We recalibrate gyros, accelerometers and small inertial units for our customers, partly on their premises. Each of our service teams needs a benchtop three-axis position and rate table that two people can carry in. We build our own equipment and plan 40 tables a year.

A test unit is bolted to the table, turned to known angles, then spun at known rates while it reports through its own cable. Any axis may run for hours in one direction. Our units weigh up to 2 kg, are about 70 mm tall, and may have their centre of mass 20 mm off their middle. The frames must be securable while a unit is fitted and in transport. An existing cabinet beside the table holds the controller and three 48 V drives. The room is a clean laboratory.

Our shop mills, turns, grinds, welds, folds sheet and prints plastics. Regular suppliers cast, mould, forge, cut gears, coat, and sell motion parts and electronics.

| Item | Target or limit |
|---|---|
| Mounting face | 200 mm square, M5 holes at 25 mm pitch |
| Room for test unit | 120 x 120 mm |
| Travel, all axes | endless |
| Rate; acceleration | 150 deg/s; 100 deg/s² |
| Position error | 0.01 deg per axis |
| Rate steadiness over a turn | 0.01 % |
| Lines to test unit | 12, 1.5 A each |
| Circle swept on the bench | 560 mm |
| Height, in any position | 750 mm |
| Mass | 55 kg |
| Lift on one handle | 450 N |
| Press on mounting face | 200 N |
| Sideways push near the top | 200 N |
| Protection | IP20 |
| Cost without cabinet | 20,000 euros |

**Design reasoning**

**What the axes have to carry**

The payload is light, so accuracy and endless travel shape this machine more than strength does. A 2 kg unit 20 mm off centre pulls with 2 x 9.81 x 0.02 = 0.39 N m. The 100 deg/s² is 1.75 rad/s², and 150 deg/s is only 25 rpm. These are slow, smooth axes with modest torque.

Endless travel on three nested axes means that every wire to an inner axis crosses slip rings, so the shafts they sit in are hollow.

**Which frames are open and which are closed**

The outer axis is vertical and carries an open yoke. A closed middle frame turns between its arms, and a closed inner frame turns inside that.

I consider an open fork for the middle frame, with the inner axis held at one end. The inner frame and unit weigh about 6.3 kg, some 119 mm from such a bearing: 7.4 N m, or about 200 N on each bearing of a pair with 35 mm of effective spread. That load would reverse as the fork turns over. A closed frame supports both ends. A single-armed yoke loses for the same reason, with about 19 kg overhung.

The sizes grow outward from the 200 mm table. Its face lies 35 mm below the crossing of the axes, so a 70 mm unit has its middle on the crossing. The table's lower edge sweeps √(100² + 43²) = 109 mm, and the middle frame's window gives it 117. With 28 mm bars that frame is 290 wide. The yoke is 300 between arms and 370 over them. The motor drum on the end of the middle frame sweeps 204 mm, so the axis stands 208 above the yoke's floor and 468 above the bench.

**Direct drive**

A gear with 0.02 mm of backlash at 50 mm radius loses 0.023 degrees, twice the whole allowance. Belts add stretch and a ripple at every tooth. I use frameless torque motors on the shafts.

| Axis | Inertia torque | With off-centre unit | Motor, rated / peak |
|---|---|---|---|
| Outer | 37 kg at 0.15 m radius of gyration: 1.5 N m | 1.5 N m | 6 / 18 N m |
| Middle | 19 kg at 0.12 m: 0.5 N m | 0.9 N m | 3.5 / 10 N m |
| Inner | 6.3 kg at 0.07 m: 0.05 N m | 0.45 N m | 1.4 / 4 N m |

Masses and radii are estimates. The margin covers friction and control. Rubbing seals would disturb slow rates, so the bearings have non-contact seals or shields and the caps run with close gaps.

Each axis has a 75 mm absolute ring encoder. Centred to 0.003 mm, it errs by 0.003 / 37.5 rad, or 17 arc seconds of the 36 allowed. The controller's error table can remove most of that, so a second read head isn't worth its price.

Balance keeps the motors cool. Six brass bars on the inner frame, 0.8 kg in all, offset the low table. A brass plate in one bar of the middle frame trims that frame.

**Bearings and four similar ends**

The outer spindle runs in a matched back-to-back pair, 50 x 80 x 16, with spacers 16 long between them. At a 25 degree contact angle the effective spread is 62 mm. With the middle frame upright, a 200 N push at 672 mm puts 200 x 0.498 = 100 N m on the pair, or up to 1.7 kN on one bearing. The turning weight of 361 N stays below the 2.83 x 180 = 509 N at which the preloaded pair would lift off.

The middle and inner axes have four ends. Each axis has a locating pair, 35 x 55 x 10, at one end and a floating bearing under a 110 N wave spring at the other, so an error in frame length doesn't load the bearings. Spring, inner frame and unit together push with 110 + 62 = 172 N on a pair that lifts off at 340 N. One cartridge and one cap serve all four ends, which makes 160 of each a year instead of four short runs. This is a cost decision as much as a technical one.

Encoder and slip ring sit at the locating end, the motor at the other. On the inner axis the first group lives in an octagonal box and the second in a round drum.

**Cutting the frames at forty a year**

A yoke milled in one piece needs a block of 370 x 224 x 336 mm, 75 kg of aluminium. As a floor and two arms the blanks weigh about 38 kg, and each piece can be reached by ordinary cutters. A casting would need a pattern and still have every seat machined. The cost limit settles it: three pieces of 6061-T6, joined by M8 screws and 6 mm dowels.

- Base, outriggers, yoke, frames, box and table are milled from 6061-T6. Upright inside corners are rounded for the cutter, mostly at 7 or 10 mm, and the frames come from stress-relieved plate. They are anodised.
- Covers, drum, motor housings and sensor housings are turned from 6061-T6, the encoder hubs from stainless steel 303.
- Spindle, trunnions and bearing spacers are 42CrMo4, turned, with ground seats or faces. Cartridges and caps are blackened C45.
- Flat lids and labels are laser-cut 5052. The weights are C360 brass.

The arms are 35 thick with pockets 27 deep, which leaves an 8 mm web and three ribs. The 200 N push bends this section to about 3 MPa. Haunches 63 long spread the moment into the floor. The 8 mm table gives a full M5 thread and bends about 0.02 mm under 200 N at its centre.

**Wires**

The outer ring uses 35 of 36 ways, the middle 24 of 24, the inner 13 of 24. Leads rise through the spindle into a well in the yoke's floor. The main harness, 16 mm thick, climbs one arm and the middle motor's lead the other. Twelve user lines and an earth end at a socket on a corner of the inner frame. Three receptacles on the base have different keyings, so that no plug fits the wrong one.

**Assembly from outside**

The spindle is built and preloaded on the bench, then lowered into the base; its 90 mm rotor passes the 92 mm cartridge seat. The encoder follows from below, then the outriggers, the deck and the yoke. The middle frame is held between the arms with 5 mm at each side. Its trunnions enter from outside, their 64 mm flanges passing the 66 mm seats, followed by bearings, motor and encoder. The inner frame goes in the same way, with 2 mm at each end. For service, covers, lid and drum come off without disturbing a bearing; the outriggers come off before the bottom cover.

Three indexing plungers pin the axes at mechanical zero for loading and transport.

**Check against the brief**

- Mounting face: partly met. The plate is 200 mm square, but the inner frame stands on its rim and leaves 172 x 176 mm clear, less two corner pads; two corner positions of the 7 x 7 grid have no hole. Is that enough for the buyer's units? A clear 200 mm would enlarge every frame.
- Endless travel: met. Every wire to a turning frame crosses a slip ring, and no axis has a stop. Hours at a steady rate ask 0.39 N m and friction of motors rated 1.4 N m or more.
- Room for unit: met, 132 mm between the corner pads.
- Rate and acceleration: met on the torque estimate; to be tested.
- Position error and rate steadiness: to be tested. Uncorrected, the ring's 0.003 mm alone ripples the rate by 0.008 % of the 0.01 % allowed, so the error table must be filled first. The arms' bearing seats are bored separately, each from its own foot, so their alignment needs checking. The outriggers let the base tilt by about 1.5 arc seconds for each N m that rocks it.
- Twelve lines: met, on 2 A ways. The middle ring has no spare.
- Swept circle: met by all that turns, 497 mm over the round covers. The outriggers stand still, but their feet span 1034 mm from corner to corner. If the buyer's 560 mm is also the limit for room on the bench, they miss it. He must say so before release: with feet inside that circle the table would tip at 495 N x 182 / 672 = 134 N, and would have to be clamped to the bench.
- Height: met, 672 mm with the middle frame upright.
- Mass: about 50.5 kg by estimate, outriggers included and without the guard. That is too near the limit to count as met until the first table is weighed.
- Handle, 450 N: met by the sum below, to be tested. Handles on the base would sit well below the centre of gravity, and the table would have to be steadied when carried. They stand on top of the yoke's arms, above that centre and clear of covers, harness and lock, with 38 mm under the grip and 96 mm between its legs for a hand. The arms' upper corners are cut by only 18 mm, to leave a seat for them. By the lever of the handle's foot each M6 screw takes 225 x 20 / 9 = 500 N, on 12 mm of thread in the arm, which holds over 10 kN. One handle alone puts 450 x 0.168 = 76 N m on the outer pair, less than the push does. In the air the base hangs from that pair with about 155 N, well under lift-off.
- Press on the face: carried, with the locks in. At the table's edge it puts 20 N m / 0.091 m = 220 N on the inner lock's 6 mm pin, only 8 MPa of shear. With the turning weight it puts 561 N on the outer pair, past the 509 N of lift-off, so nothing can be measured while someone presses.
- Sideways push: met. The structure carries it, but on feet at the base's corners the table would tip at about 445 N x 127 / 553 = 102 N. With the middle frame upright the push can come at 672 mm, so two crossed outriggers, bolted under the base, set the feet 350 mm out on every side: 495 N x 350 / 672 = 258 N, at the price of bench room, 744 mm square. They are 30 mm square bars, halved where they cross; weight and push bend them to about 35 MPa. The two carriers stand between them.
- IP20: to be tested with the finger probe. At the motor arm's foot an 8 mm lead runs in a 20 mm channel. With the lead in a corner a 12.5 mm ball would pass beside it, so a split rubber bush fills the channel. The ball would also pass through the 20 mm bores of the middle and inner motor shafts, into cover and drum, so a rubber plug closes each. Bush and plugs are 20.6 mm wide in their 20 mm openings and leave no gap.
- Cost: not costed; bought parts and shop hours must be priced before release. The split yoke, shared bearing ends and single read heads serve it.

Two more dangers remain. There are no brakes, so an off-centre unit can swing when power is cut. The middle frame passes the yoke with 4 to 5 mm of room, so hands must stay away while it runs. An interlocked guard must enclose the table and stay locked until every axis stands still, also without power.

**Trapped hands**

Protection of hands is missed: the model below has no guard yet, and can't be released without it. Guard panels 560 mm square and 720 high, in 4 mm polycarbonate, weigh about 9 kg without frame and lock. Only 4.5 kg is left below the mass limit, so the guard must stand on the bench by itself and be carried in separately. Its door, its lock and the signal that every axis stands still have to be worked out, and its lower corners must step over the outriggers.

design.py (build123d, millimetres) builds the pieces and their assembly, and ends with product, the parts list, where each made piece names the folder of its shop programs. Its other words: bodies: what moves as one, the first standing still; joins: how the copies of a body hold; joints: a tree, each at 0 in the pose drawn; after: joints that move first; holds_by: the pair that keeps a setting, or hand, or load; cables: drawn only; order: each copy with the way it comes from, and how far; show: about six seconds of the product at work; carries: the load of its use; yearly: how many are made in a year; spec: the ratings, loads, sizes and flows of such a product; drives: what moves each axis; tools: tool points with their payload. Part 1 of 3:

FILE: design.py
"""Benchtop three-axis position and rate table, U-O-O: endless direct drives, 2 kg on a 200 mm table."""

import math

from build123d import *


# ---------------------------------------------------------------- pose
YAW = -8.5                      # yoke, off the connector face
TILT = 33                       # inner axis, above level
AXIS_Z = 468                    # where the three axes cross, above the bench

# ---------------------------------------------------------------- shop standards
# thread: pitch, tap drill, clearance hole, counterbore (ISO 261, ISO 273)
METRIC = {2.5: (0.45, 2.05, 2.9, 5.5), 3: (0.5, 2.5, 3.4, 6.5), 4: (0.7, 3.3, 4.5, 8), 5: (0.8, 4.2, 5.5, 10),
          6: (1, 5, 6.6, 11), 8: (1.25, 6.8, 9, 15), 12: (1.5, 10.5, 13.5, 20), 16: (1.5, 14.5, 17.5, 26)}
RUN_OUT = 3                     # pitches drilled beyond a blind thread
LEAD_IN = 0.5                   # chamfer on turned edges and on the mouths of seats
SLIP = 0.02                     # locating fits; the play comes off the shaft
PRESS = 0.02                    # a dowel's tight hole is reamed so much under, its other hole as much over
RUBBER_GRIP = 0.6               # oversize of rubber bushes
NIP = 0.03                      # a bearing cap meets the outer rings so much before its flange seats
WINDING, WINDING_GAP = 5, 2     # end turns beyond a stator's stack, and the air beyond them
MARK = (1.6, 0.3)               # width and depth of engraved zero marks
CUTTER_R, SMALL_CUTTER_R = 10, 7  # upright inside corners
SUNK = {4: 4.5, 5: 5.5}         # counterbores of flush cap screws
SHEET, DOWEL_DEPTH = 1.52, 7
DOWEL_SLOT = 1                  # of two dowels far apart, the second stands in a slot so much longer than wide

# ---------------------------------------------------------------- base (z from its underside)
BASE_Z = 57
BASE_W, BASE_CORNER, BASE_H = 280, 45, 151
FLANGE_T, FLANGE_R, PAD_H = 19, 6, 2
FOOT_AT, FOOT_D, FOOT_TOP = 350, 44, 78  # so far out, the table stands a push of 200 N at its highest point
FOOT_PAD, FOOT_PAD_PROUD = (38, 2), 0.5  # thin non-slip inlay: holds about 150 N m on the bench against the outer motor's 18
DECK_T = 12
DECK_SCREW = (134, 54)
DECK_DOWEL, DECK_DOWEL_AT = (4, 12), (135, 89)
DECK_POCKET, DECK_POCKET_W, DECK_RIB, DECK_RING_D = 9, 254, 16, 114
BAY_W, BAY_R, BAY_H = 268, 70, 83  # room for motor and wiring
PILOT_RING = (186, 4)           # under the bay's ceiling; leads the outer motor onto its two dowels
DECK_BOSS_R = 6                 # bosses for the deck's screws
WEB_TOP, RIB_T, HUB_D, HUB_TOP = 89, 6, 124, 136
BOTTOM_W, BOTTOM_SCREW = 278, (133, 93)
BOTTOM_THREAD, DECK_THREAD, HUB_THREAD = 9, 11, 13
SOCKET_PITCH, SOCKET_Z, SOCKET_D = 63, 29, 30
SOCKET_FLANGE, SOCKET_T, SOCKET_HOLES, SOCKET_NOSE, SOCKET_BACK = 39, 3, 31, 14, 18
SOCKET_HOLE_D = SOCKET_D + 1
SOCKET_MOUTH, SOCKET_KEY, SOCKET_PLAY = (25, 8), (2.5, 1.2), 0.3  # bore and depth; width and depth of a keyway
KEYING = {"Signal": 80, "Motor": 160, "User": 240}  # from the first keyway to the second: a plug enters only its own receptacle
PLUG_L, PLUG_RING_L = 52, 4
LABEL, LABEL_Z, LABEL_T = (37, 15), 58, 0.61
OUTRIGGER, OUTRIGGER_SCREW, LAP_PLAY = (1020, 30, 30), 127, 0.2  # two bars, crossed under the base
OUTRIGGER_END = (50, 15)        # length and thickness of their ends, which leave room for the feet
BOARD, BOARD_T, BOARD_X, BOARD_HOLES, BOARD_STAND = (32, 88), 1.6, -110, (22, 78), 8
BOARD_R, BOARD_PLUGS = 2, [(-8, 0), (8, 0), (8, 24), (8, -24)]  # inlet; outer, middle and inner read head
EARTH_AT = (40, -108)
MOTOR_COUPLER_R, MOTOR_COUPLER_TURN = 122, 225  # the outer stator's connector, on the bay's ceiling

# ---------------------------------------------------------------- outer joint (z from the base's underside)
BIG_BEARING = (50, 80, 16)      # 7010 angular contact, ISO 15, a pair back to back
BIG_SHOULDERS = (58, 72)        # abutments of its inner and outer ring
BIG_LOW, BIG_SPACER = 93, 16
BIG_HIGH = BIG_LOW + BIG_BEARING[2] + BIG_SPACER
BIG_TOP = BIG_HIGH + BIG_BEARING[2]
BIG_CARTRIDGE_D, BIG_CARTRIDGE_Z, BIG_PCD = 92, 89, 110
BIG_NUT = (50, 70, 11)          # KM10, ISO 2982
SPINDLE_FLANGE, SPINDLE_SPIGOT, SPINDLE_PCD, SPINDLE_DOWEL = (96, 10), (50, 5), 80, (6, 16)
SPINDLE_BORE = 38
OUTER_STATOR = (140, 91, 20)    # outside, bore, stack; its rotor passes through the cartridge's seat
OUTER_ROTOR = (42, 26)          # bore, length
CAN_TOP = BAY_H
OUTER_STACK_Z = CAN_TOP - WINDING_GAP - WINDING - OUTER_STATOR[2]
OUTER_ROTOR_TOP = OUTER_STACK_Z + (OUTER_ROTOR[1] + OUTER_STATOR[2]) / 2
CAN_D, CAN_FLANGE, CAN_PCD, CAN_HOLE = 150, (176, 6), 164, 100  # outer motor housing
CAN_LOW, CAN_FLOOR, CAN_RIM = 40, 8, 2  # the rim goes round the sensor housing
CAN_LEAD_D, CAN_LEAD_Z = 7, 52

# ---------------------------------------------------------------- yoke
YOKE_Z = 227                    # underside
YOKE_W, FLOOR_T, FLOOR_L = 190, 33, 306
WAIST_W, WAIST_L = 224, 140     # the floor widens round the outer axis
WELL, WELL_Z = (116, 148), 9    # wiring well in the floor
WELL_LID, WELL_SEAT, WELL_SCREW = (130, 172), 5.5, (50, 80)
CHANNEL_W, WELL_TONGUES = 20, 258
CHANNEL_BUSH_L, CHANNEL_BUSH_Y, WELL_LEAD_UP = 12, 96, 9  # fills the channel round the middle motor's lead; height of the leads above the well's floor
WELL_EARTH = (44, -56)
PORT_D, PORT_Z, PORT_DEPTH = 44, 24, 35  # the harness leaves the floor here
FLOOR_POCKETS = [((88, 0), (38, 124)), ((47, 114), (42, 44))]  # place, size
FLOOR_POCKET_DEPTH = 29
ARM_SCREWS, ARM_DOWEL_AT, ARM_DOWEL = [(85, 110), (85, 140)], (85, 125), (6, 20)
FOOT_THREAD, ARM_DOWEL_DEPTH, ARM_SCREW_SUNK = 18.5, 11, 9
SPAN, ARM_T, ARM_TOP, ARM_CORNER = 300, 35, 95, 18
HANDLE_PITCH, HANDLE_OUT, HANDLE_W, HANDLE_FOOT, HANDLE_THREAD = 132, 48, 20, 8, 13  # on top of the arms, above the centre of gravity
ARM_DROP = AXIS_Z - YOKE_Z - FLOOR_T
SET_BACK = SPAN / 2 + ARM_T - FLOOR_L / 2  # the arm's foot runs in to the floor's end
SET_BACK_R, SET_BACK_TOE = 20, 5  # upper blend; the lower one ends upright, flush with the floor
HAUNCH_W, HAUNCH_L, HAUNCH_H, HAUNCH_TOE = 20, 63, 69, 9
ARM_POCKET_X, ARM_POCKET_LOW, ARM_POCKET_DEPTH, ARM_BOSS_D = (11, 79), -168, 27, 188
TIE_Y, TIE_SCREW, HARNESS_D, MOTOR_LEAD_D, LEAD_D = -134, 9, 16, 8, 5
COVER_D, COVER_L, COVER_R, COVER_WALL = 140, 55, 7, 3
COVER_HOLE_D, COVER_HOLE_U, COVER_SLOT = 22, 69, 17  # a keyhole: the cover slides on over the wired harness
LOCK_THREAD, LOCK_PIN, LOCK_STROKE, LOCK_SOCKET = 16, 8, 12, (8.5, 9)  # locks for loading and transport; the sockets allow 0.25 of offset
LOCK_HEXAGON, LOCK_KNOB = 17, 25
OUTER_LOCK_AT, MIDDLE_LOCK_AT = (-47, 114), (98, 0)  # they engage at mechanical zero; 15 of finger room between knob and cover
LOCK_LUG = (14, 40)             # on the motor arm's side; it carries the middle lock, and has round roots

# ---------------------------------------------------------------- middle frame (x: inner axis, y: middle axis)
FRAME_L, FRAME_W, FRAME_H, FRAME_CORNER = 256, 290, 134, 8
WINDOW = (204, 234)
BOSS_H, BOSS_FLAT, DRUM_BOSS_X = 184, 90, 143
BOSS_W = BOSS_FLAT + BOSS_H - FRAME_H
BAR_POCKET_X, BAR_POCKET_H, BAR_POCKET_DEPTH, BAR_POCKET_R = (35, 102), 104, 22, 12
SEAT_POCKET, SEAT_POCKET_Z = (54, 16), 46  # above and below the trunnions
TRACK_R = MIDDLE_LOCK_AT[0] - LOCK_PIN / 2 - 2  # the far bar is plain outside this: the lock's pin rides on it for 40 degrees each way
INNER_LOCK_THREAD, INNER_LOCK_PIN, INNER_LOCK_STROKE, INNER_LOCK_SOCKET = 12, 6, 9, (6.5, 9)
INNER_LOCK_HEXAGON, INNER_LOCK_KNOB = 14, 21
INNER_LOCK_AT, INNER_LOCK_LAND = (-88, -24), 20  # on the drum end; 15 of finger room between knob and drum
WAY_W, WAY_Y, WAY_BORE = 11, 131, 26  # cable way along the near bar
END_POCKET_Y, END_POCKET_H, END_POCKET_DEPTH = (73, 120), {1: 94, -1: 118}, 22  # at the box and the drum
BOSS_POCKET, BOSS_POCKET_Z, BOSS_POCKET_DEPTH = (84, 18), 77, 36  # beside the drum
BOX_W, BOX_CORNER, BOX_H, BOX_BORE, LID_T = 160, 32, 37, 146, 2.28
BOX_EARS, BOX_EAR_T, BOX_SCREW = (210, 120), 10, (94, 53)
LID_SCREW, LID_THREAD = (72, 42), 8
GROMMET = (28, 12)
DRUM_D, DRUM_END, DRUM_R = 130, 194, 3
DRUM_HOLE_D, DRUM_HOLE_U = 19, 66
WEIGHT, WEIGHT_R, WEIGHT_X, WEIGHT_PITCH = (40, 80, 6), 4, -74, 40  # trim weight: balances the frame about the middle axis

# ---------------------------------------------------------------- inner frame and table
TABLE_W, TABLE_T, TABLE_DROP = 200, 8, 35  # its face lies under the axes by half a test unit's height
TABLE_CORNER, GRID, GRID_N, TABLE_PINS = 6, 25, 7, (62.5, 4)  # M5 grid and two dowel holes
TABLE_SCREW, TABLE_THREAD, TABLE_DOWEL = (94, 50), 11, (4, 12)
CHEEK_T, CHEEK_W, RAIL_T, RAIL_H = 14, 90, 12, 22
CORNER_PAD, CORNER_PAD_R = (29, 22), 3  # one carries the user socket, the opposite one balances it
USER_SOCKET_D, USER_SOCKET_BORE, USER_SOCKET_HOLES = 16, 16.5, 20.6  # MIL-DTL-38999 shell 11
USER_SOCKET_AT, USER_SOCKET_BACK, USER_WAY = (72, -81), 7, (8, 12)  # it faces up, clear of a test unit 130 square; its lead comes from below
# Three bars on each cheek balance table and frame, empty or with a centred unit. A pair more or less, with screws to suit, offsets 2 kg that is 9 off centre.
BALANCE_BAR, BALANCE_L, BALANCE_N, BALANCE_PITCH, BALANCE_THREAD = 12.7, 100, 3, 72, 14

# ---------------------------------------------------------------- the four ends of the middle and inner axis
# z of their pieces runs outward from the face of the frame that they carry
BEARING = (35, 55, 10)          # 71907 angular contact pair, 61907 floating, ISO 15
SHOULDERS = (41, 48)            # abutments of the inner and outer ring
NUT = (35, 52, 9)               # KM7, ISO 2982
FINE, RELIEF = 1.5, (3, 1.15)   # pitch of the locknuts; width and depth of the thread relief
TRUNNION_FLANGE, TRUNNION_SUNK, TRUNNION_PCD, TRUNNION_DOWEL = (64, 7), 4, 52, (4, 12)  # the flange passes through the cartridge's seat
TRUNNION_THREAD = 11
TRUNNION_BORE, DRIVE_BORE, SHAFT_PLUG_L = 23, 20, 8
LEAD_BORE = 18                  # beyond the shoulder that a slip ring's drive bush stops on
PAIR_U, PAIR_SPACER, FLOAT_U = 7, 4, 7.5  # the floating bearing stands 0.5 off its shoulder
PAIR_END = PAIR_U + 2 * BEARING[2] + PAIR_SPACER
SEAT_U = 26                     # the face that cartridge and housing are screwed to
SEAT_THREAD, CARTRIDGE_U = 10, 4
CARTRIDGE_D, CARTRIDGE_FLANGE, CARTRIDGE_PCD, CAP_T = 66, (94, 6), 82, 3
CAP_U = SEAT_U + CARTRIDGE_FLANGE[1]
RING = (55, 75, 10)             # encoder ring
RING_U, RING_PCD, HUB_FLANGE, HUB_END = 40, 65, (72, 4), 42
RING_PLAY = 0.1                 # room to centre the ring to 0.003; what is left goes into the controller's error table
SENSOR_END = HUB_END + NUT[2] + 1
HEAD, HEAD_GAP, HEAD_SCREWS = (17, 36, 14), 0.8, 26  # read head
HEAD_DOWEL, HEAD_DOWEL_AT = (3, 8), (HEAD_SCREWS / 2, -5.5)  # a round pin and a diamond pin set its gap
DIAMOND_LAND, DIAMOND_ANGLE, DIAMOND_UNDER = 0.8, 30, 0.02  # its head: width of the two lands, slope of the flats, undersize
HEAD_ELBOW, HEAD_WINDOW, HEAD_WINDOW_R = (12, 6), (16, 22), 44  # the window passes its lead and plug, a feeler gauge and a swab
HEAD_R = RING[1] / 2 + HEAD_GAP + HEAD[0] / 2
HOUSING_D, HOUSING_PCD, HOUSING_PLAY = COVER_D - 2 * COVER_WALL, 126, 0.2
CUP_BORE, CUP_FLOOR_U, CUP_END = 119, 54, 58  # sensor housing
CUP_DOWEL, CUP_EARTH = (4, 10), (-4, -44)  # two pins bring it back to its place
OUTLET_H, OUTLET_W = 5.5, 16    # of the side outlets of slip rings and read heads, above the housing
RADIAL_U, RADIAL_THREAD = 49, 6.5  # screws of the covers and the drum
SLIP_RING_D, SLIP_RING_FLANGE, SLIP_RING_PCD, SLIP_RING_STUB = 22, (44, 2.5), 35, (12, 9)
SLIP_RING_L = {24: 47, 36: 70}  # by ways
BUSH_L, BUSH_GAP = 6, 2         # drive bush, and its distance from the capsule
BUSH_U = {ways: CUP_END - length - BUSH_GAP - BUSH_L for ways, length in SLIP_RING_L.items()}
COUPLER, COUPLER_SCREWS, COUPLER_R, WELL_COUPLER_Y = (20, 24, 16), 32, 40, 60  # harness connector
FLAT_COUPLER_H = 6              # the kind that lies under the box's lid and over the bottom cover
MIDDLE_STATOR, INNER_STATOR = (110, 71, 18), (85, 55, 18)  # outside, bore, stack
AIR_GAP, STACK_U = 0.5, 46
ROTOR_U, ROTOR_L = 44, 22
DRIVE_END = ROTOR_U + ROTOR_L + NUT[2] + 1
STACK_END = STACK_U + MIDDLE_STATOR[2]
INNER_HOUSING_D, INNER_HOUSING_PCD, INNER_HOUSING_STEP = DRUM_D - 2 * COVER_WALL, 114, 54
INNER_HOUSING_END = STACK_END + 3
KEY, KEY_DEPTH = (6, 6, 16), 3.5  # DIN 6885 A
KEY_U, OUTER_KEY_Z = ROTOR_U + ROTOR_L / 2, OUTER_ROTOR_TOP - OUTER_ROTOR[1] / 2
OUTER_DATUM = CAN_LOW + SEAT_U  # the outer axis has the same sensor end, pointing down

UP, DOWN = (Align.CENTER, Align.CENTER, Align.MIN), (Align.CENTER, Align.CENTER, Align.MAX)


# ---------------------------------------------------------------- patterns
def circle_of(count, pcd, start=0):
    angles = [math.radians(start + 360 * k / count) for k in range(count)]
    return [(pcd / 2 * math.cos(a), pcd / 2 * math.sin(a)) for a in angles]


def four(x, y):
    return [(x, y), (-x, y), (-x, -y), (x, -y)]


def eight(x, y):
    return sorted(four(x, y) + four(y, x), key=lambda p: math.atan2(p[1], p[0]))


def two(x, y=0):
    return [(x, y), (-x, -y)]


FEET, OUTRIGGER_SCREWS = four(FOOT_AT, FOOT_AT), four(OUTRIGGER_SCREW, OUTRIGGER_SCREW)
DECK_SCREWS, DECK_DOWELS, BOTTOM_SCREWS = eight(*DECK_SCREW), two(*DECK_DOWEL_AT), eight(*BOTTOM_SCREW)
SOCKETS = [(k * SOCKET_PITCH, SOCKET_Z) for k in (-1, 0, 1)]
SOCKET_SCREWS = [(x + u, z + v) for x, z in SOCKETS for u, v in four(SOCKET_HOLES / 2, SOCKET_HOLES / 2)]
HANDLE_SCREWS = two(HANDLE_PITCH / 2)
BOARD_SCREWS = four(BOARD_HOLES[0] / 2, BOARD_HOLES[1] / 2)
BOARD_POSTS = [(BOARD_X + x, y) for x, y in BOARD_SCREWS]
MOTOR_COUPLER_SCREWS = [circle_of(1, 2 * MOTOR_COUPLER_R + s * COUPLER_SCREWS, MOTOR_COUPLER_TURN)[0] for s in (1, -1)]
BIG_SCREWS, CAN_SCREWS, CAN_FLANGE_DOWELS = circle_of(6, BIG_PCD), circle_of(8, CAN_PCD, 22.5), circle_of(2, CAN_PCD, 45)
SPINDLE_SCREWS, SPINDLE_DOWELS = circle_of(8, SPINDLE_PCD, 22.5), circle_of(1, SPINDLE_PCD)
FLOOR_SCREWS, FLOOR_DOWELS = [p for at in ARM_SCREWS for p in four(*at)], four(*ARM_DOWEL_AT)
FOOT_SCREWS = [(x, y - SPAN / 2) for x, y in FLOOR_SCREWS if y > 0]
FOOT_DOWELS = [(x, y - SPAN / 2) for x, y in FLOOR_DOWELS if y > 0]
WELL_SCREWS, WELL_COUPLER_SCREWS = four(*WELL_SCREW), four(COUPLER_SCREWS / 2, WELL_COUPLER_Y)
TRUNNION_SCREWS, TRUNNION_DOWELS = circle_of(6, TRUNNION_PCD, 30), circle_of(1, TRUNNION_PCD, 60)
CARTRIDGE_SCREWS, RING_SCREWS = circle_of(6, CARTRIDGE_PCD), circle_of(6, RING_PCD)
HOUSING_SCREWS, INNER_HOUSING_SCREWS = circle_of(4, HOUSING_PCD, 45), circle_of(4, INNER_HOUSING_PCD, 45)
SLIP_RING_SCREWS = circle_of(3, SLIP_RING_PCD, 60)
READ_HEAD_SCREWS = [(x, HEAD_R) for x, _ in two(HEAD_SCREWS / 2)]
HEAD_PINS = [(s * HEAD_DOWEL_AT[0], HEAD_DOWEL_AT[1]) for s in (1, -1)]
HEAD_DOWELS, CUP_DOWELS = [(x, HEAD_R + y) for x, y in HEAD_PINS], two(HOUSING_PCD / 2)
CUP_COUPLER_SCREWS = [(COUPLER_R, y) for y, _ in two(COUPLER_SCREWS / 2)]
RADIAL_ANGLES = (60, 180, 300)
BOX_SCREWS, LID_SCREWS = four(*BOX_SCREW), eight(*LID_SCREW)
WEIGHT_SCREWS = [(0, z) for z, _ in two(WEIGHT_PITCH / 2)]
TABLE_SCREWS, TABLE_DOWELS = eight(*TABLE_SCREW), two(0, TABLE_SCREW[0])
GRID_EDGE = GRID * (GRID_N // 2)
TABLE_GRID = [(x, y) for y in range(-GRID_EDGE, GRID_EDGE + 1, GRID) for x in range(-GRID_EDGE, GRID_EDGE + 1, GRID) if (x, y) not in two(GRID_EDGE, -GRID_EDGE)]
BALANCE_AT, BALANCE_HOLES = two((TABLE_W - CHEEK_T) / 2), two(0, BALANCE_PITCH / 2)
BALANCE_SCREWS = [(x, y) for x, _ in BALANCE_AT for _, y in BALANCE_HOLES]
TABLE_PIN_HOLES = two(TABLE_PINS[0], TABLE_PINS[0])
USER_SOCKET_SCREWS = four(USER_SOCKET_HOLES / 2, USER_SOCKET_HOLES / 2)
PAD_SCREWS = [(USER_SOCKET_AT[0] + x, USER_SOCKET_AT[1] + y) for x, y in USER_SOCKET_SCREWS]

# ---------------------------------------------------------------- faces that holes and pockets are laid out on
BASE_TOP, BASE_UNDER = Plane.XY.offset(BASE_H), Plane((0, 0, 0), (1, 0, 0), (0, 0, -1))
BASE_FRONT = Plane.XZ.offset(BASE_W / 2)
FLOOR_ENDS = [Plane((0, s * FLOOR_L / 2, 0), (-s, 0, 0), (0, s, 0)) for s in (-1, 1)]
ARM_FACE, ARM_FOOT = Plane.XY.offset(ARM_T), Plane.XZ.offset(ARM_DROP)
ARM_HEAD = Plane((0, ARM_TOP, ARM_T / 2), (1, 0, 0), (0, 1, 0))
ARM_SEAT = Plane((0, 0, SEAT_U - (SPAN - FRAME_W) / 2), (0, -1, 0), (0, 0, 1))
BAR_FACES = [Plane((0, s * FRAME_W / 2, 0), (1, 0, 0), (0, s, 0)) for s in (-1, 1)]
CHEEK_FACES = [Plane((s * TABLE_W / 2, 0, 0), (0, -1, 0), (s, 0, 0)) for s in (1, -1)]
END_FACES = [face.offset((FRAME_L - TABLE_W) / 2) for face in CHEEK_FACES]
END_SEATS = [face.offset(SEAT_U) for face in CHEEK_FACES]
WEIGHT_SEAT = BAR_FACES[1].offset(-BAR_POCKET_DEPTH).shift_origin((WEIGHT_X, FRAME_W / 2 - BAR_POCKET_DEPTH, 0))


def level(z):
    return Plane.XY.offset(z)


def under(z):
    """A face that looks down, with x as the piece has it."""
    return BASE_UNDER.offset(-z)


def from_below(points):
    return [(x, -y) for x, y in points]


def radial(d, u, angle):
    """A spot on a round wall of diameter d, looking outward."""
    out = Vector(1, 0, 0).rotate(Axis.Z, angle)
    return Plane(out * d / 2 + Vector(0, 0, u), (0, 0, 1), out)


# ---------------------------------------------------------------- features
def bore(face, points, d, depth, lead_in=0):
    """Plain holes, down from a face."""
    with Locations(face), Locations(*points):
        Cylinder(d / 2, depth, align=DOWN, mode=Mode.SUBTRACT)
        if lead_in:
            Cone(d / 2, d / 2 + lead_in, lead_in, align=DOWN, mode=Mode.SUBTRACT)


def tapped(face, points, size, depth, blind=True):
    pitch, core = METRIC[size][:2]
    bore(face, points, size, depth)
    if blind:
        bore(face, points, core, depth + RUN_OUT * pitch)


def clearance(face, points, size, depth, sunk=0):
    bore(face, points, METRIC[size][2], depth)
    if sunk:
        bore(face, points, METRIC[size][3], sunk)


def stepped(outside, inside=(), edge=LEAD_IN):
    """Half section of a turned piece from (diameter, from, to) steps, with its outside corners chamfered."""
    with BuildSketch(Plane.XZ) as half:
        for steps, mode in ((outside, Mode.ADD), (inside, Mode.SUBTRACT)):
            for d, start, end in steps:
                with Locations((0, start)):
                    Rectangle(d / 2, end - start, align=Align.MIN, mode=mode)
        metal = lambda v: sum(half.face().is_inside((v.X + x, v.Y + y)) for x, y in four(0.1, 0.1))
        if edge:
            chamfer([v for v in half.vertices() if v.X > 0 and metal(v) == 1], edge)
    return half.sketch


def ring(inside, outside, start, end, edge=LEAD_IN):
    return stepped([(outside, start, end)], [(inside, start, end)], edge)


def rim(part, d, z):
    """The round edge of diameter d at height z."""
    return [e for e in part.edges().filter_by(GeomType.CIRCLE) if abs(2 * e.radius - d) < 0.01 and abs(e.arc_center.Z - z) < 0.01]


def relief(d, start):
    return ring(d - 2 * RELIEF[1], d + 1, start, start + RELIEF[0], 0)


def keyseat(d, z):
    with BuildSketch(radial(d, z, 0)) as slot:
        SlotOverall(KEY[2], KEY[0])
    return slot.sketch


def mark(face, start, end):
    """An engraved line along a face's x."""
    with BuildSketch(face) as line:
        SlotCenterPoint(((start + end) / 2, 0), (end, 0), MARK[0])
    return line.sketch


def dowel_slot(face, at, d):
    """It points at the opposite dowel: it stops the piece from turning, and leaves their distance free."""
    with BuildSketch(face) as slot:
        with Locations(at):
            SlotCenterToCenter(DOWEL_SLOT, d + SLIP, rotation=math.degrees(math.atan2(*at[::-1])))
    return slot.sketch


def octagon(width, corner, face=Plane.XY):
    with BuildSketch(face) as outline:
        Rectangle(width, width)
        chamfer(outline.vertices(), corner)
    return outline.sketch


def rounded(size, r, face=Plane.XY, at=((0, 0),)):
    with BuildSketch(face) as outline:
        with Locations(*at):
            RectangleRounded(*size, r)
    return outline.sketch


def quarters(room, hub, rib, turn):
    """Four pockets in a room, between a hub and crossed ribs."""
    with BuildSketch() as pockets:
        add(room)
        Circle(hub / 2, mode=Mode.SUBTRACT)
        for angle in (turn, turn + 90):
            Rectangle(2 * BASE_W, rib, rotation=angle, mode=Mode.SUBTRACT)
        beside_rib = lambda v: min(abs(c) for c in tuple(Vector(v).rotate(Axis.Z, -turn))[:2]) < rib
        fillet([v for v in pockets.vertices() if beside_rib(v)], CUTTER_R)
    return pockets.sketch


# ================================================================ base
def base_flange():
    return rounded((BASE_W, BASE_W), FLANGE_R)


def base_pads():
    with BuildSketch() as pads:
        add(base_flange())
        add(octagon(BASE_W, BASE_CORNER), mode=Mode.SUBTRACT)
    return pads.sketch


def base_loft():
    """The room under the deck, with a boss at each of its screws."""
    with BuildSketch() as loft:
        RectangleRounded(BAY_W, BAY_W, BAY_R)
        with Locations(*DECK_SCREWS):
            Circle(DECK_BOSS_R, mode=Mode.SUBTRACT)
        offset(amount=-CUTTER_R)
        offset(amount=CUTTER_R)
    return loft.sketch


def base_loft_pockets():
    return quarters(base_loft(), HUB_D, RIB_T, 0)


def bay_ceiling():
    """The top of the bay, round the motor's pilot ring."""
    with BuildSketch(level(BAY_H)) as ceiling:
        RectangleRounded(BAY_W, BAY_W, BAY_R)
        Circle(PILOT_RING[0] / 2, mode=Mode.SUBTRACT)
    return ceiling.sketch


PILOT_FACE = under(BAY_H - PILOT_RING[1])


def make_base_housing():
    with BuildPart() as base:
        extrude(octagon(BASE_W, BASE_CORNER), BASE_H)
        extrude(base_flange(), FLANGE_T)
        extrude(base_pads(), -PAD_H)
        extrude(rounded((BAY_W, BAY_W), BAY_R), BAY_H - PILOT_RING[1], mode=Mode.SUBTRACT)
        extrude(bay_ceiling(), -PILOT_RING[1], mode=Mode.SUBTRACT)
        extrude(BASE_TOP * base_loft(), HUB_TOP - BASE_H, mode=Mode.SUBTRACT)
        extrude(BASE_TOP * base_loft_pockets(), WEB_TOP - BASE_H, mode=Mode.SUBTRACT)
        bore(level(HUB_TOP), [(0, 0)], BIG_CARTRIDGE_D, HUB_TOP - BAY_H, LEAD_IN)
        bore(PILOT_FACE, [(0, 0)], CAN_FLANGE[0] + HOUSING_PLAY, PILOT_RING[1], LEAD_IN)
        tapped(level(HUB_TOP), BIG_SCREWS, 5, HUB_THREAD)
        tapped(level(WEB_TOP), CAN_SCREWS, 5, WEB_TOP - CAN_TOP, blind=False)
        bore(level(WEB_TOP), CAN_FLANGE_DOWELS, CUP_DOWEL[0] - PRESS, WEB_TOP - CAN_TOP)
        tapped(level(WEB_TOP), BOARD_POSTS + MOTOR_COUPLER_SCREWS, 3, WEB_TOP - BAY_H, blind=False)
        tapped(level(WEB_TOP), [EARTH_AT], 4, WEB_TOP - BAY_H, blind=False)
        tapped(BASE_TOP, DECK_SCREWS, 4, DECK_THREAD)
        bore(BASE_TOP, DECK_DOWELS, DECK_DOWEL[0] - PRESS, DOWEL_DEPTH)
        tapped(level(FLANGE_T), OUTRIGGER_SCREWS, 8, FLANGE_T + PAD_H, blind=False)
        tapped(BASE_UNDER, BOTTOM_SCREWS, 4, BOTTOM_THREAD)
        bore(BASE_FRONT, SOCKETS, SOCKET_HOLE_D, 16)
        tapped(BASE_FRONT, SOCKET_SCREWS, 3, 16, blind=False)
    return base.part


DECK_HOLE_D = SPINDLE_FLANGE[0] + 2  # a close gap keeps dust from the bearings


def deck_pockets():
    """One of the ribs carries the lock's socket."""
    turn = math.degrees(math.atan2(*OUTER_LOCK_AT[::-1])) % 90
    return quarters(rounded((DECK_POCKET_W, DECK_POCKET_W), BAY_R), DECK_RING_D, DECK_RIB, turn)


def make_base_deck():
    with BuildPart() as deck:
        extrude(octagon(BASE_W, BASE_CORNER), DECK_T)
        extrude(deck_pockets(), DECK_POCKET, mode=Mode.SUBTRACT)
        bore(level(DECK_T), [(0, 0)], DECK_HOLE_D, DECK_T, LEAD_IN)
        clearance(level(DECK_T), DECK_SCREWS, 4, DECK_T, sunk=SUNK[4])
        bore(level(DECK_T), [OUTER_LOCK_AT], *LOCK_SOCKET, LEAD_IN)
        bore(under(0), from_below(DECK_DOWELS[:1]), DECK_DOWEL[0] + SLIP, DOWEL_DEPTH)
        extrude(dowel_slot(Plane.XY, DECK_DOWELS[1], DECK_DOWEL[0]), DOWEL_DEPTH, mode=Mode.SUBTRACT)
    return deck.part


def make_bottom_cover():
    with BuildPart() as cover:
        extrude(octagon(BOTTOM_W, BASE_CORNER), SHEET)
        clearance(level(SHEET), BOTTOM_SCREWS, 4, SHEET)
    return cover.part


def outrigger(lap):
    """A bar under two opposite corners of the base; z = 0 is its upper side. Where the bars cross, each is halved, from lap downward."""
    length, width, high = OUTRIGGER
    end_l, end_t = OUTRIGGER_END
    with BuildPart() as bar:
        Box(length, width, high, align=DOWN)
        with Locations((0, 0, lap)):
            Box(width + LAP_PLAY, width, high / 2 + LAP_PLAY, align=DOWN, mode=Mode.SUBTRACT)
        with Locations((length / 2, 0, -end_t), (-length / 2, 0, -end_t)):
            Box(2 * end_l, width, high - end_t, align=DOWN, mode=Mode.SUBTRACT)
        clearance(under(-high), two(math.hypot(OUTRIGGER_SCREW, OUTRIGGER_SCREW)), 8, high, sunk=ARM_SCREW_SUNK)
        tapped(Plane.XY, two(math.hypot(FOOT_AT, FOOT_AT)), 8, end_t, blind=False)
    return bar.part


def make_upper_outrigger():
    return outrigger(-OUTRIGGER[2] / 2)


def make_lower_outrigger():
    return outrigger(0)


def make_label_plate():
    with BuildPart() as plate:
        extrude(rounded(LABEL, 1), LABEL_T)
    return plate.part


def make_signal_board():
    """Fuses, clamps and buffers the 5 V of the three read heads, and gathers their data pairs for the signal socket."""
    with BuildPart() as board:
        extrude(rounded(BOARD, BOARD_R), BOARD_T)
        bore(level(BOARD_T), BOARD_SCREWS, 3.2, BOARD_T)
    return board.part


# ================================================================ outer joint
SPINDLE_TOP = YOKE_Z - BASE_Z
SPINDLE_LOW = OUTER_DATUM - SENSOR_END
SPINDLE_STEP = OUTER_ROTOR_TOP - OUTER_ROTOR[1] + 1  # the rotor overhangs its seat, so that the sleeve clamps it
SPINDLE_RELIEFS = [(BIG_NUT[0], BIG_LOW + 1 - RELIEF[0]), (NUT[0], OUTER_DATUM - HUB_END + 1 - RELIEF[0])]
BIG_CAP_Z = BIG_TOP + 1
SPINDLE_BUSH_Z = OUTER_DATUM - BUSH_U[36]


def make_outer_spindle():
    flange_z, top = SPINDLE_TOP - SPINDLE_FLANGE[1], SPINDLE_TOP + SPINDLE_SPIGOT[1]
    with BuildPart() as spindle:
        revolve(stepped([(NUT[0], SPINDLE_LOW, SPINDLE_STEP), (OUTER_ROTOR[0], SPINDLE_STEP, OUTER_ROTOR_TOP),
                         (BIG_BEARING[0], OUTER_ROTOR_TOP, BIG_TOP), (BIG_SHOULDERS[0], BIG_TOP, flange_z),
                         (SPINDLE_FLANGE[0], flange_z, SPINDLE_TOP), (SPINDLE_SPIGOT[0] - SLIP, SPINDLE_TOP, top)],
                        [(LEAD_BORE, SPINDLE_LOW, top)]), Axis.Z)
        bore(under(SPINDLE_LOW), [(0, 0)], TRUNNION_BORE, SPINDLE_BUSH_Z - SPINDLE_LOW, LEAD_IN)
        bore(level(top), [(0, 0)], SPINDLE_BORE, top - BIG_LOW, LEAD_IN)
        for d, start in SPINDLE_RELIEFS:
            revolve(relief(d, start), Axis.Z, mode=Mode.SUBTRACT)
        extrude(keyseat(OUTER_ROTOR[0], OUTER_KEY_Z), -KEY_DEPTH, mode=Mode.SUBTRACT)
        tapped(level(SPINDLE_TOP), SPINDLE_SCREWS, 6, SPINDLE_FLANGE[1], blind=False)
        bore(level(SPINDLE_TOP), SPINDLE_DOWELS, SPINDLE_DOWEL[0] - PRESS, SPINDLE_FLANGE[1])
    return spindle.part


def make_outer_cartridge():
    low = BIG_CARTRIDGE_Z
    with BuildPart() as cartridge:
        revolve(stepped([(BIG_CARTRIDGE_D - SLIP, low, HUB_TOP), (HUB_D, HUB_TOP, BIG_CAP_Z)],
                        [(BIG_SHOULDERS[1], low, BIG_LOW), (BIG_BEARING[1], BIG_LOW, BIG_CAP_Z)]), Axis.Z)
        clearance(level(BIG_CAP_Z), BIG_SCREWS, 5, BIG_CAP_Z - HUB_TOP)
    return cartridge.part


def make_outer_bearing_cap():
    """Its spigot is ground to suit the measured rings and cartridge, so that the nip is kept."""
    low, top = BIG_TOP - NIP, BIG_CAP_Z + CAP_T
    with BuildPart() as cap:
        revolve(stepped([(BIG_BEARING[1] - 0.1, low, BIG_CAP_Z), (HUB_D, BIG_CAP_Z, top)],
                        [(BIG_SHOULDERS[1], low, BIG_CAP_Z + 1), (BIG_SHOULDERS[0] + 1, low, top)], 0.3), Axis.Z)
        clearance(level(top), BIG_SCREWS, 5, CAP_T)
    return cap.part


def spacer(inside, outside, length):
    with BuildPart() as sleeve:
        revolve(ring(inside, outside, 0, length), Axis.Z)
    return sleeve.part


def make_spindle_spacer():
    """Ground in one pass with the cartridge spacer: at equal lengths the locknut closes the matched bearings to their own preload."""
    return spacer(BIG_BEARING[0] + 0.1, BIG_SHOULDERS[0], BIG_SPACER)


def make_cartridge_spacer():
    return spacer(BIG_SHOULDERS[1], BIG_BEARING[1] - 0.1, BIG_SPACER)


CLAMP_Z = OUTER_DATUM - PAIR_END


def make_rotor_clamp():
    return spacer(NUT[0] + 0.1, OUTER_ROTOR[0] + 8, OUTER_ROTOR_TOP - OUTER_ROTOR[1] - CLAMP_Z)


CAN_DOWELS = [(y, x) for x, y in CUP_DOWELS]  # the sensor housing's x points to the front


def make_outer_motor_housing():
    flange_z, floor = CAN_TOP - CAN_FLANGE[1], CAN_LOW + CAN_FLOOR
    with BuildPart() as can:
        revolve(stepped([(CAN_D, CAN_LOW - CAN_RIM, flange_z), (CAN_FLANGE[0], flange_z, CAN_TOP)],
                        [(HOUSING_D + HOUSING_PLAY, CAN_LOW - CAN_RIM, CAN_LOW), (CAN_HOLE, CAN_LOW, floor),
                         (OUTER_STATOR[0] - 4, floor, OUTER_STACK_Z), (OUTER_STATOR[0], OUTER_STACK_Z, CAN_TOP)]), Axis.Z)
        clearance(level(CAN_TOP), CAN_SCREWS, 5, CAN_FLANGE[1])
        bore(level(CAN_TOP), CAN_FLANGE_DOWELS, CUP_DOWEL[0] + SLIP, CAN_FLANGE[1])
        tapped(under(CAN_LOW), HOUSING_SCREWS, 4, CAN_FLOOR, blind=False)
        bore(under(CAN_LOW), CAN_DOWELS, CUP_DOWEL[0] - PRESS, CUP_DOWEL[1] / 2)
        bore(radial(CAN_D, CAN_LEAD_Z, -90), [(0, 0)], CAN_LEAD_D, 10)
    return can.part


# ================================================================ yoke
def floor_outline():
    flank = WAIST_L / 2 + (WAIST_W - YOKE_W) / 2
    with BuildSketch() as outline:
        Rectangle(YOKE_W, FLOOR_L)
        Polygon(*sorted(four(WAIST_W / 2, WAIST_L / 2) + four(YOKE_W / 2, flank), key=lambda p: math.atan2(p[1], p[0])), align=None)
        fillet([v for v in outline.vertices() if abs(abs(v.Y) - flank) < 0.01], CUTTER_R)
    return outline.sketch


def well_lid(play=0):
    """Covers the well, and with two tongues the channels up to the arms."""
    with BuildSketch() as outline:
        Rectangle(WELL_LID[0] + play, WELL_LID[1] + play)
        Rectangle(CHANNEL_W + 12 + play, WELL_TONGUES + play)
        fillet(outline.vertices(), SMALL_CUTTER_R)
    return outline.sketch


def floor_seat():
    return level(FLOOR_T) * well_lid(play=1)


def floor_channels():
    """From the well to each end of the floor."""
    length = (FLOOR_L - WELL[1]) / 2 + CHANNEL_W
    return rounded((CHANNEL_W, length), SMALL_CUTTER_R, level(FLOOR_T), two(0, (FLOOR_L + WELL[1]) / 4))


def floor_pockets():
    with BuildSketch() as pockets:
        for at, size in FLOOR_POCKETS:
            with Locations(*sorted(set(four(*at)) - {OUTER_LOCK_AT})):
                RectangleRounded(*size, CUTTER_R)
    return pockets.sketch


def make_yoke_floor():
    with BuildPart() as floor:
        extrude(floor_outline(), FLOOR_T)
        extrude(floor_seat(), -WELL_SEAT, mode=Mode.SUBTRACT)
        extrude(rounded(WELL, CUTTER_R, level(FLOOR_T)), WELL_Z - FLOOR_T, mode=Mode.SUBTRACT)
        extrude(floor_channels(), WELL_Z - FLOOR_T, mode=Mode.SUBTRACT)
        extrude(floor_pockets(), FLOOR_POCKET_DEPTH, mode=Mode.SUBTRACT)
        for end in FLOOR_ENDS:
            bore(end, [(0, PORT_Z)], PORT_D, PORT_DEPTH)
        bore(under(0), [(0, 0)], SPINDLE_SPIGOT[0], WELL_Z, LEAD_IN)
        clearance(under(0), SPINDLE_SCREWS, 6, WELL_Z)
        bore(under(0), SPINDLE_DOWELS, SPINDLE_DOWEL[0] + SLIP, WELL_Z)
        clearance(under(0), FLOOR_SCREWS, 8, FLOOR_T, sunk=ARM_SCREW_SUNK)
        bore(level(FLOOR_T), FLOOR_DOWELS, ARM_DOWEL[0] - PRESS, ARM_DOWEL_DEPTH)
        tapped(level(FLOOR_T - WELL_SEAT), WELL_SCREWS, 3, 8)
        tapped(level(WELL_Z), WELL_COUPLER_SCREWS + [WELL_EARTH], 3, WELL_Z, blind=False)
        tapped(level(FLOOR_T), [OUTER_LOCK_AT], LOCK_THREAD, FLOOR_T, blind=False)
    return floor.part


def make_well_cover():
    with BuildPart() as cover:
        extrude(well_lid(), SHEET)
        clearance(level(SHEET), WELL_SCREWS, 3, SHEET)
    return cover.part


def arm_outline(lock):
    with BuildSketch() as outline:
        with Locations((0, ARM_TOP)):
            Rectangle(YOKE_W, ARM_TOP + ARM_DROP, align=(Align.CENTER, Align.MAX))
        chamfer(outline.vertices().group_by(Axis.Y)[-1], ARM_CORNER)
        if lock:
            with Locations((-YOKE_W / 2, 0)):
                Rectangle(*LOCK_LUG, align=(Align.MAX, Align.CENTER))
            fillet([v for v in outline.vertices() if abs(v.X + YOKE_W / 2) < 0.01 and abs(v.Y) < LOCK_LUG[1]], SMALL_CUTTER_R)
    return outline.sketch


def arm_side():
    """The arm from its side: set back at the foot outside, haunched inside."""
    foot = -ARM_DROP
    with BuildSketch(Plane.YZ) as side:
        Polygon((ARM_TOP, 0), (ARM_TOP, ARM_T), (foot + SET_BACK, ARM_T), (foot + SET_BACK_TOE, ARM_T - SET_BACK), (foot, ARM_T - SET_BACK),
                (foot, -HAUNCH_L), (foot + HAUNCH_TOE, -HAUNCH_L), (foot + HAUNCH_H, 0), align=None)
        fillet(side.vertices().sort_by_distance((foot + SET_BACK, ARM_T))[0], SET_BACK_R)
        for corner in ((foot + SET_BACK_TOE, ARM_T - SET_BACK), (foot + HAUNCH_H, 0)):
            fillet(side.vertices().sort_by_distance(corner)[0], CUTTER_R)
    return side.sketch


def arm_bay():
    """The room between the haunches."""
    return rounded((YOKE_W - 2 * HAUNCH_W, ARM_DROP), CUTTER_R, at=[(0, -ARM_DROP)])


def arm_pockets():
    inner, outer = ARM_POCKET_X
    with BuildSketch(ARM_FACE) as pockets:
        with Locations(*[(s * (inner + outer) / 2, 0) for s in (1, -1)]):
            Rectangle(outer - inner, -ARM_POCKET_LOW, align=(Align.CENTER, Align.MAX))
        Circle(ARM_BOSS_D / 2, mode=Mode.SUBTRACT)
        fillet(pockets.vertices(), SMALL_CUTTER_R)
    return pockets.sketch


PORT_Y = YOKE_Z + PORT_Z - AXIS_Z
ARM_LOCK_AT = (-MIDDLE_LOCK_AT[0], MIDDLE_LOCK_AT[1])


def arm(lock):
    """z runs outward from the inner face, y up from the middle axis."""
    with BuildPart() as upright:
        extrude(arm_side(), YOKE_W, both=True)
        extrude(arm_outline(lock), 2 * HAUNCH_L, both=True, mode=Mode.INTERSECT)
        extrude(arm_bay(), -HAUNCH_L, mode=Mode.SUBTRACT)
        extrude(arm_pockets(), -ARM_POCKET_DEPTH, mode=Mode.SUBTRACT)
        bore(ARM_FACE, [(0, PORT_Y)], PORT_D, ARM_T)
        bore(ARM_FACE, [(0, 0)], HOUSING_D + HOUSING_PLAY, ARM_T - ARM_SEAT.origin.Z, LEAD_IN)
        bore(ARM_SEAT, [(0, 0)], CARTRIDGE_D, ARM_T, LEAD_IN)
        tapped(ARM_SEAT, CARTRIDGE_SCREWS + HOUSING_SCREWS, 4, SEAT_THREAD)
        tapped(ARM_FACE, [(0, TIE_Y + TIE_SCREW)], 3, 8)
        tapped(ARM_HEAD, HANDLE_SCREWS, 6, HANDLE_THREAD)
        tapped(ARM_FOOT, FOOT_SCREWS, 8, FOOT_THREAD)
        bore(ARM_FOOT, FOOT_DOWELS, ARM_DOWEL[0] + SLIP, ARM_DOWEL_DEPTH)
        if lock:
            tapped(ARM_FACE, [ARM_LOCK_AT], LOCK_THREAD, ARM_T, blind=False)
        else:
            bore(ARM_SEAT, CUP_DOWELS, CUP_DOWEL[0] - PRESS, CUP_DOWEL[1] / 2)
    return upright.part


def make_sensor_arm():
    return arm(lock=False)


def make_motor_arm():
    return arm(lock=True)


SINK_D = 6.9                    # for ISO 10642 M3, just under flush


def cup(d, start, end, r, hole_d, hole_u):
    """A turned cover that slips over a housing and is held by three countersunk screws."""
    with BuildPart() as cover:
        revolve(stepped([(d, start, end)], [(d - 2 * COVER_WALL + HOUSING_PLAY, start, end - COVER_WALL)], 0), Axis.Z)
        fillet(rim(cover, d, end), r)
        if r > COVER_WALL + 1:
            fillet(rim(cover, d - 2 * COVER_WALL + HOUSING_PLAY, end - COVER_WALL), r - COVER_WALL)
        chamfer(rim(cover, d - 2 * COVER_WALL + HOUSING_PLAY, start), LEAD_IN)
        bore(radial(d, hole_u, 0), [(0, 0)], hole_d, 2 * COVER_WALL)
        for angle in RADIAL_ANGLES:
            bore(radial(d, RADIAL_U, angle), [(0, 0)], METRIC[3][2], 2 * COVER_WALL, (SINK_D - METRIC[3][2]) / 2)
    return cover.part


COVER_U = (SPAN - FRAME_W) / 2 + ARM_T


def cover_slot():
    with BuildSketch(radial(COVER_D, COVER_HOLE_U, 0)) as slot:
        SlotCenterPoint((COVER_U - COVER_HOLE_U, 0), (0, 0), COVER_SLOT)
    return slot.sketch


def make_axis_cover():
    with BuildPart() as cover:
        add(cup(COVER_D, COVER_U, COVER_U + COVER_L, COVER_R, COVER_HOLE_D, COVER_HOLE_U))
        extrude(cover_slot(), -2 * COVER_WALL, mode=Mode.SUBTRACT)
    return cover.part


# ================================================================ pieces that the middle and inner axis share
FLANGE_U = TRUNNION_FLANGE[1] - TRUNNION_SUNK


def trunnion(shoulder, nut, hollow):
    """It brings its own dowel, and is screwed on from outside, through the cartridge's seat."""
    flange_end, end = FLANGE_U, nut + NUT[2] + 1
    with BuildPart() as shaft:
        revolve(stepped([(TRUNNION_FLANGE[0] - SLIP, -TRUNNION_SUNK, flange_end), (SHOULDERS[0], flange_end, shoulder), (BEARING[0], shoulder, end)],
                        [(hollow, -TRUNNION_SUNK, end)]), Axis.Z)
        revolve(relief(NUT[0], nut - 1), Axis.Z, mode=Mode.SUBTRACT)
        clearance(level(flange_end), TRUNNION_SCREWS, 4, TRUNNION_FLANGE[1], sunk=SUNK[4])
        bore(level(flange_end), TRUNNION_DOWELS, TRUNNION_DOWEL[0] - PRESS, TRUNNION_FLANGE[1])
    return shaft.part


def make_sensor_trunnion():
    with BuildPart() as shaft:
        add(trunnion(PAIR_U, HUB_END, LEAD_BORE))
        bore(level(SENSOR_END), [(0, 0)], TRUNNION_BORE, SENSOR_END - BUSH_U[24], LEAD_IN)
    return shaft.part


def make_drive_trunnion():
    with BuildPart() as shaft:
        add(trunnion(FLOAT_U, ROTOR_U + ROTOR_L, DRIVE_BORE))
        extrude(keyseat(BEARING[0], KEY_U), -KEY_DEPTH, mode=Mode.SUBTRACT)
    return shaft.part


def make_bearing_cartridge():
    low = CARTRIDGE_U
    with BuildPart() as cartridge:
        revolve(stepped([(CARTRIDGE_D - SLIP, low, SEAT_U), (CARTRIDGE_FLANGE[0] - 2 * SLIP, SEAT_U, CAP_U)],
                        [(SHOULDERS[1], low, PAIR_U), (BEARING[1], PAIR_U, CAP_U)]), Axis.Z)
        clearance(level(CAP_U), CARTRIDGE_SCREWS, 4, CARTRIDGE_FLANGE[1])
    return cartridge.part


def make_bearing_cap():
    """Over a locating pair its spigot is ground to suit the measured rings and cartridge, so that the nip is kept."""
    low, top = PAIR_END - NIP, CAP_U + CAP_T
    with BuildPart() as cap:
        revolve(stepped([(BEARING[1] - 0.1, low, CAP_U), (CARTRIDGE_FLANGE[0] - 2, CAP_U, top)],
                        [(SHOULDERS[1], low, CAP_U + 1), (SHOULDERS[0] + 1, low, top)], 0.3), Axis.Z)
        clearance(level(top), CARTRIDGE_SCREWS, 4, CAP_T)
    return cap.part


def make_inner_spacer():
    """Ground in one pass with the outer spacer, so that the matched bearings keep their own preload."""
    return spacer(BEARING[0] + 0.1, SHOULDERS[0], PAIR_SPACER)


def make_outer_spacer():
    return spacer(SHOULDERS[1], BEARING[1] - 0.1, PAIR_SPACER)


def make_rotor_spacer():
    return spacer(BEARING[0] + 0.1, SHOULDERS[0], ROTOR_U - FLOAT_U - BEARING[2])


def make_encoder_hub():
    flange_u = RING_U - HUB_FLANGE[1]
    with BuildPart() as hub:
        revolve(stepped([(SHOULDERS[0], PAIR_END, flange_u), (HUB_FLANGE[0], flange_u, RING_U), (RING[0] - RING_PLAY, RING_U, HUB_END)],
                        [(BEARING[0] + SLIP, PAIR_END, HUB_END)]), Axis.Z)
        tapped(level(RING_U), RING_SCREWS, 3, HUB_FLANGE[1], blind=False)
    return hub.part


def radial_threads(d):
    for angle in RADIAL_ANGLES:
        tapped(radial(d, RADIAL_U, angle), [(0, 0)], 3, RADIAL_THREAD)


def head_window():
    return rounded(HEAD_WINDOW, 4, level(CUP_END), [(0, HEAD_WINDOW_R)])


CUP_THREADS = SLIP_RING_SCREWS + CUP_COUPLER_SCREWS + [CUP_EARTH]

def make_sensor_housing():
    """Guards the encoder, and carries its read head and the slip ring. The window lies over the head's gap."""
    top, floor = level(CUP_END), CUP_END - CUP_FLOOR_U
    with BuildPart() as housing:
        revolve(stepped([(HOUSING_D, SEAT_U, CUP_END)], [(CUP_BORE, SEAT_U, CUP_FLOOR_U), (SLIP_RING_D + 0.1, CUP_FLOOR_U, CUP_END)]), Axis.Z)
        clearance(top, HOUSING_SCREWS, 4, CUP_END - SEAT_U)
        tapped(top, CUP_THREADS, 3, floor, blind=False)
        clearance(top, READ_HEAD_SCREWS, 3, floor)
        extrude(head_window(), -floor, mode=Mode.SUBTRACT)
        bore(top, HEAD_DOWELS, HEAD_DOWEL[0] - PRESS, floor)
        bore(under(SEAT_U), CUP_DOWELS, CUP_DOWEL[0] + SLIP, DOWEL_DEPTH)
        for angle in RADIAL_ANGLES:
            tapped(radial(HOUSING_D, RADIAL_U, angle), [(0, 0)], 3, 9, blind=False)
    return housing.part


def make_middle_motor_housing():
    with BuildPart() as housing:
        revolve(stepped([(HOUSING_D, SEAT_U, STACK_END)],
                        [(CARTRIDGE_FLANGE[0], SEAT_U, CAP_U), (MIDDLE_STATOR[0] - 4, CAP_U, STACK_U), (MIDDLE_STATOR[0], STACK_U, STACK_END)]), Axis.Z)
        clearance(level(STACK_END), HOUSING_SCREWS, 4, STACK_END - SEAT_U)
        radial_threads(HOUSING_D)
    return housing.part


def make_inner_motor_housing():
    end = INNER_HOUSING_END
    with BuildPart() as housing:
        revolve(stepped([(INNER_HOUSING_D, SEAT_U, INNER_HOUSING_STEP), (INNER_STATOR[0] + 8, INNER_HOUSING_STEP, end)],
                        [(CARTRIDGE_FLANGE[0], SEAT_U, STACK_U), (INNER_STATOR[0], STACK_U, STACK_END), (INNER_STATOR[0] - 4, STACK_END, end)]), Axis.Z)
        clearance(level(INNER_HOUSING_STEP), INNER_HOUSING_SCREWS, 4, INNER_HOUSING_STEP - SEAT_U)
        radial_threads(INNER_HOUSING_D)
    return housing.part


# ================================================================ middle frame
def frame_outline():
    with BuildSketch() as outline:
        Rectangle(FRAME_L, FRAME_W)
        chamfer(outline.vertices(), FRAME_CORNER)
    return outline.sketch


def frame_boss(face, wall=True):
    """The end wall widens to an octagon round the inner axis."""
    with BuildSketch(face) as boss:
        Rectangle(BOSS_W, BOSS_H)
        chamfer(boss.vertices(), (BOSS_W - BOSS_FLAT) / 2)
        if wall:
            Rectangle(WINDOW[1] - 2 * CUTTER_R, FRAME_H)
            fillet([v for v in boss.vertices() if abs(abs(v.X) - BOSS_W / 2) < 0.01], CUTTER_R)
    return boss.sketch


def bar_pockets(face):
    """On the far bar the one toward the box ends in an arc, inside the lock's track."""
    inner, outer = BAR_POCKET_X
    with BuildSketch(face) as pockets:
        with Locations(((inner + outer) / 2, 0)):
            Rectangle(outer - inner, BAR_POCKET_H)
        if face is BAR_FACES[1]:
            Circle(TRACK_R, mode=Mode.INTERSECT)
        with Locations((-(inner + outer) / 2, 0)):
            Rectangle(outer - inner, BAR_POCKET_H)
        fillet(pockets.vertices().filter_by(lambda v: abs(v.Y) > 1), BAR_POCKET_R)
    return pockets.sketch


def seat_pockets(face):
    return rounded(SEAT_POCKET, SMALL_CUTTER_R, face, two(0, SEAT_POCKET_Z))


def bar_way():
    with BuildSketch(BAR_FACES[0]) as way:
        SlotCenterToCenter(2 * BAR_POCKET_X[0] + WAY_W, WAY_W)
    return way.sketch


def end_pockets(face):
    """At the drum end one of them leaves a land for the inner lock."""
    inner, outer = END_POCKET_Y
    with BuildSketch(face) as pockets:
        with Locations(*two((inner + outer) / 2)):
            Rectangle(outer - inner, END_POCKET_H[round(face.z_dir.X)])
        if face is END_FACES[1]:
            with Locations(INNER_LOCK_AT):
                Circle(INNER_LOCK_LAND / 2, mode=Mode.SUBTRACT)
                Rectangle(outer - inner, INNER_LOCK_LAND, align=(Align.MIN, Align.CENTER), mode=Mode.SUBTRACT)
        fillet([v for v in pockets.vertices() if min(abs(abs(v.X) - side) for side in END_POCKET_Y) < 0.01], CUTTER_R)
    return pockets.sketch


def boss_pockets():
    return rounded(BOSS_POCKET, SMALL_CUTTER_R, DRUM_FACE, two(0, BOSS_POCKET_Z))


def trunnion_seat(face, wall, hollow):
    bore(face, [(0, 0)], TRUNNION_FLANGE[0], TRUNNION_SUNK, LEAD_IN)
    bore(face, [(0, 0)], hollow, wall)
    tapped(face.offset(-TRUNNION_SUNK), TRUNNION_SCREWS, 4, TRUNNION_THREAD)
    bore(face.offset(-TRUNNION_SUNK), TRUNNION_DOWELS, TRUNNION_DOWEL[0] + SLIP, DOWEL_DEPTH)


END_T, BAR_T = (FRAME_L - WINDOW[0]) / 2, (FRAME_W - WINDOW[1]) / 2
DRUM_FACE = CHEEK_FACES[1].offset(DRUM_BOSS_X - TABLE_W / 2)
FRAME_LOCK_AT = (MIDDLE_LOCK_AT[0], -MIDDLE_LOCK_AT[1])  # as the far bar's face has it
FRAME_MARK = (-FRAME_L / 2, -WINDOW[0] / 2 - 1)  # on the drum end's boss: the inner lock seats when the weights' mark meets it
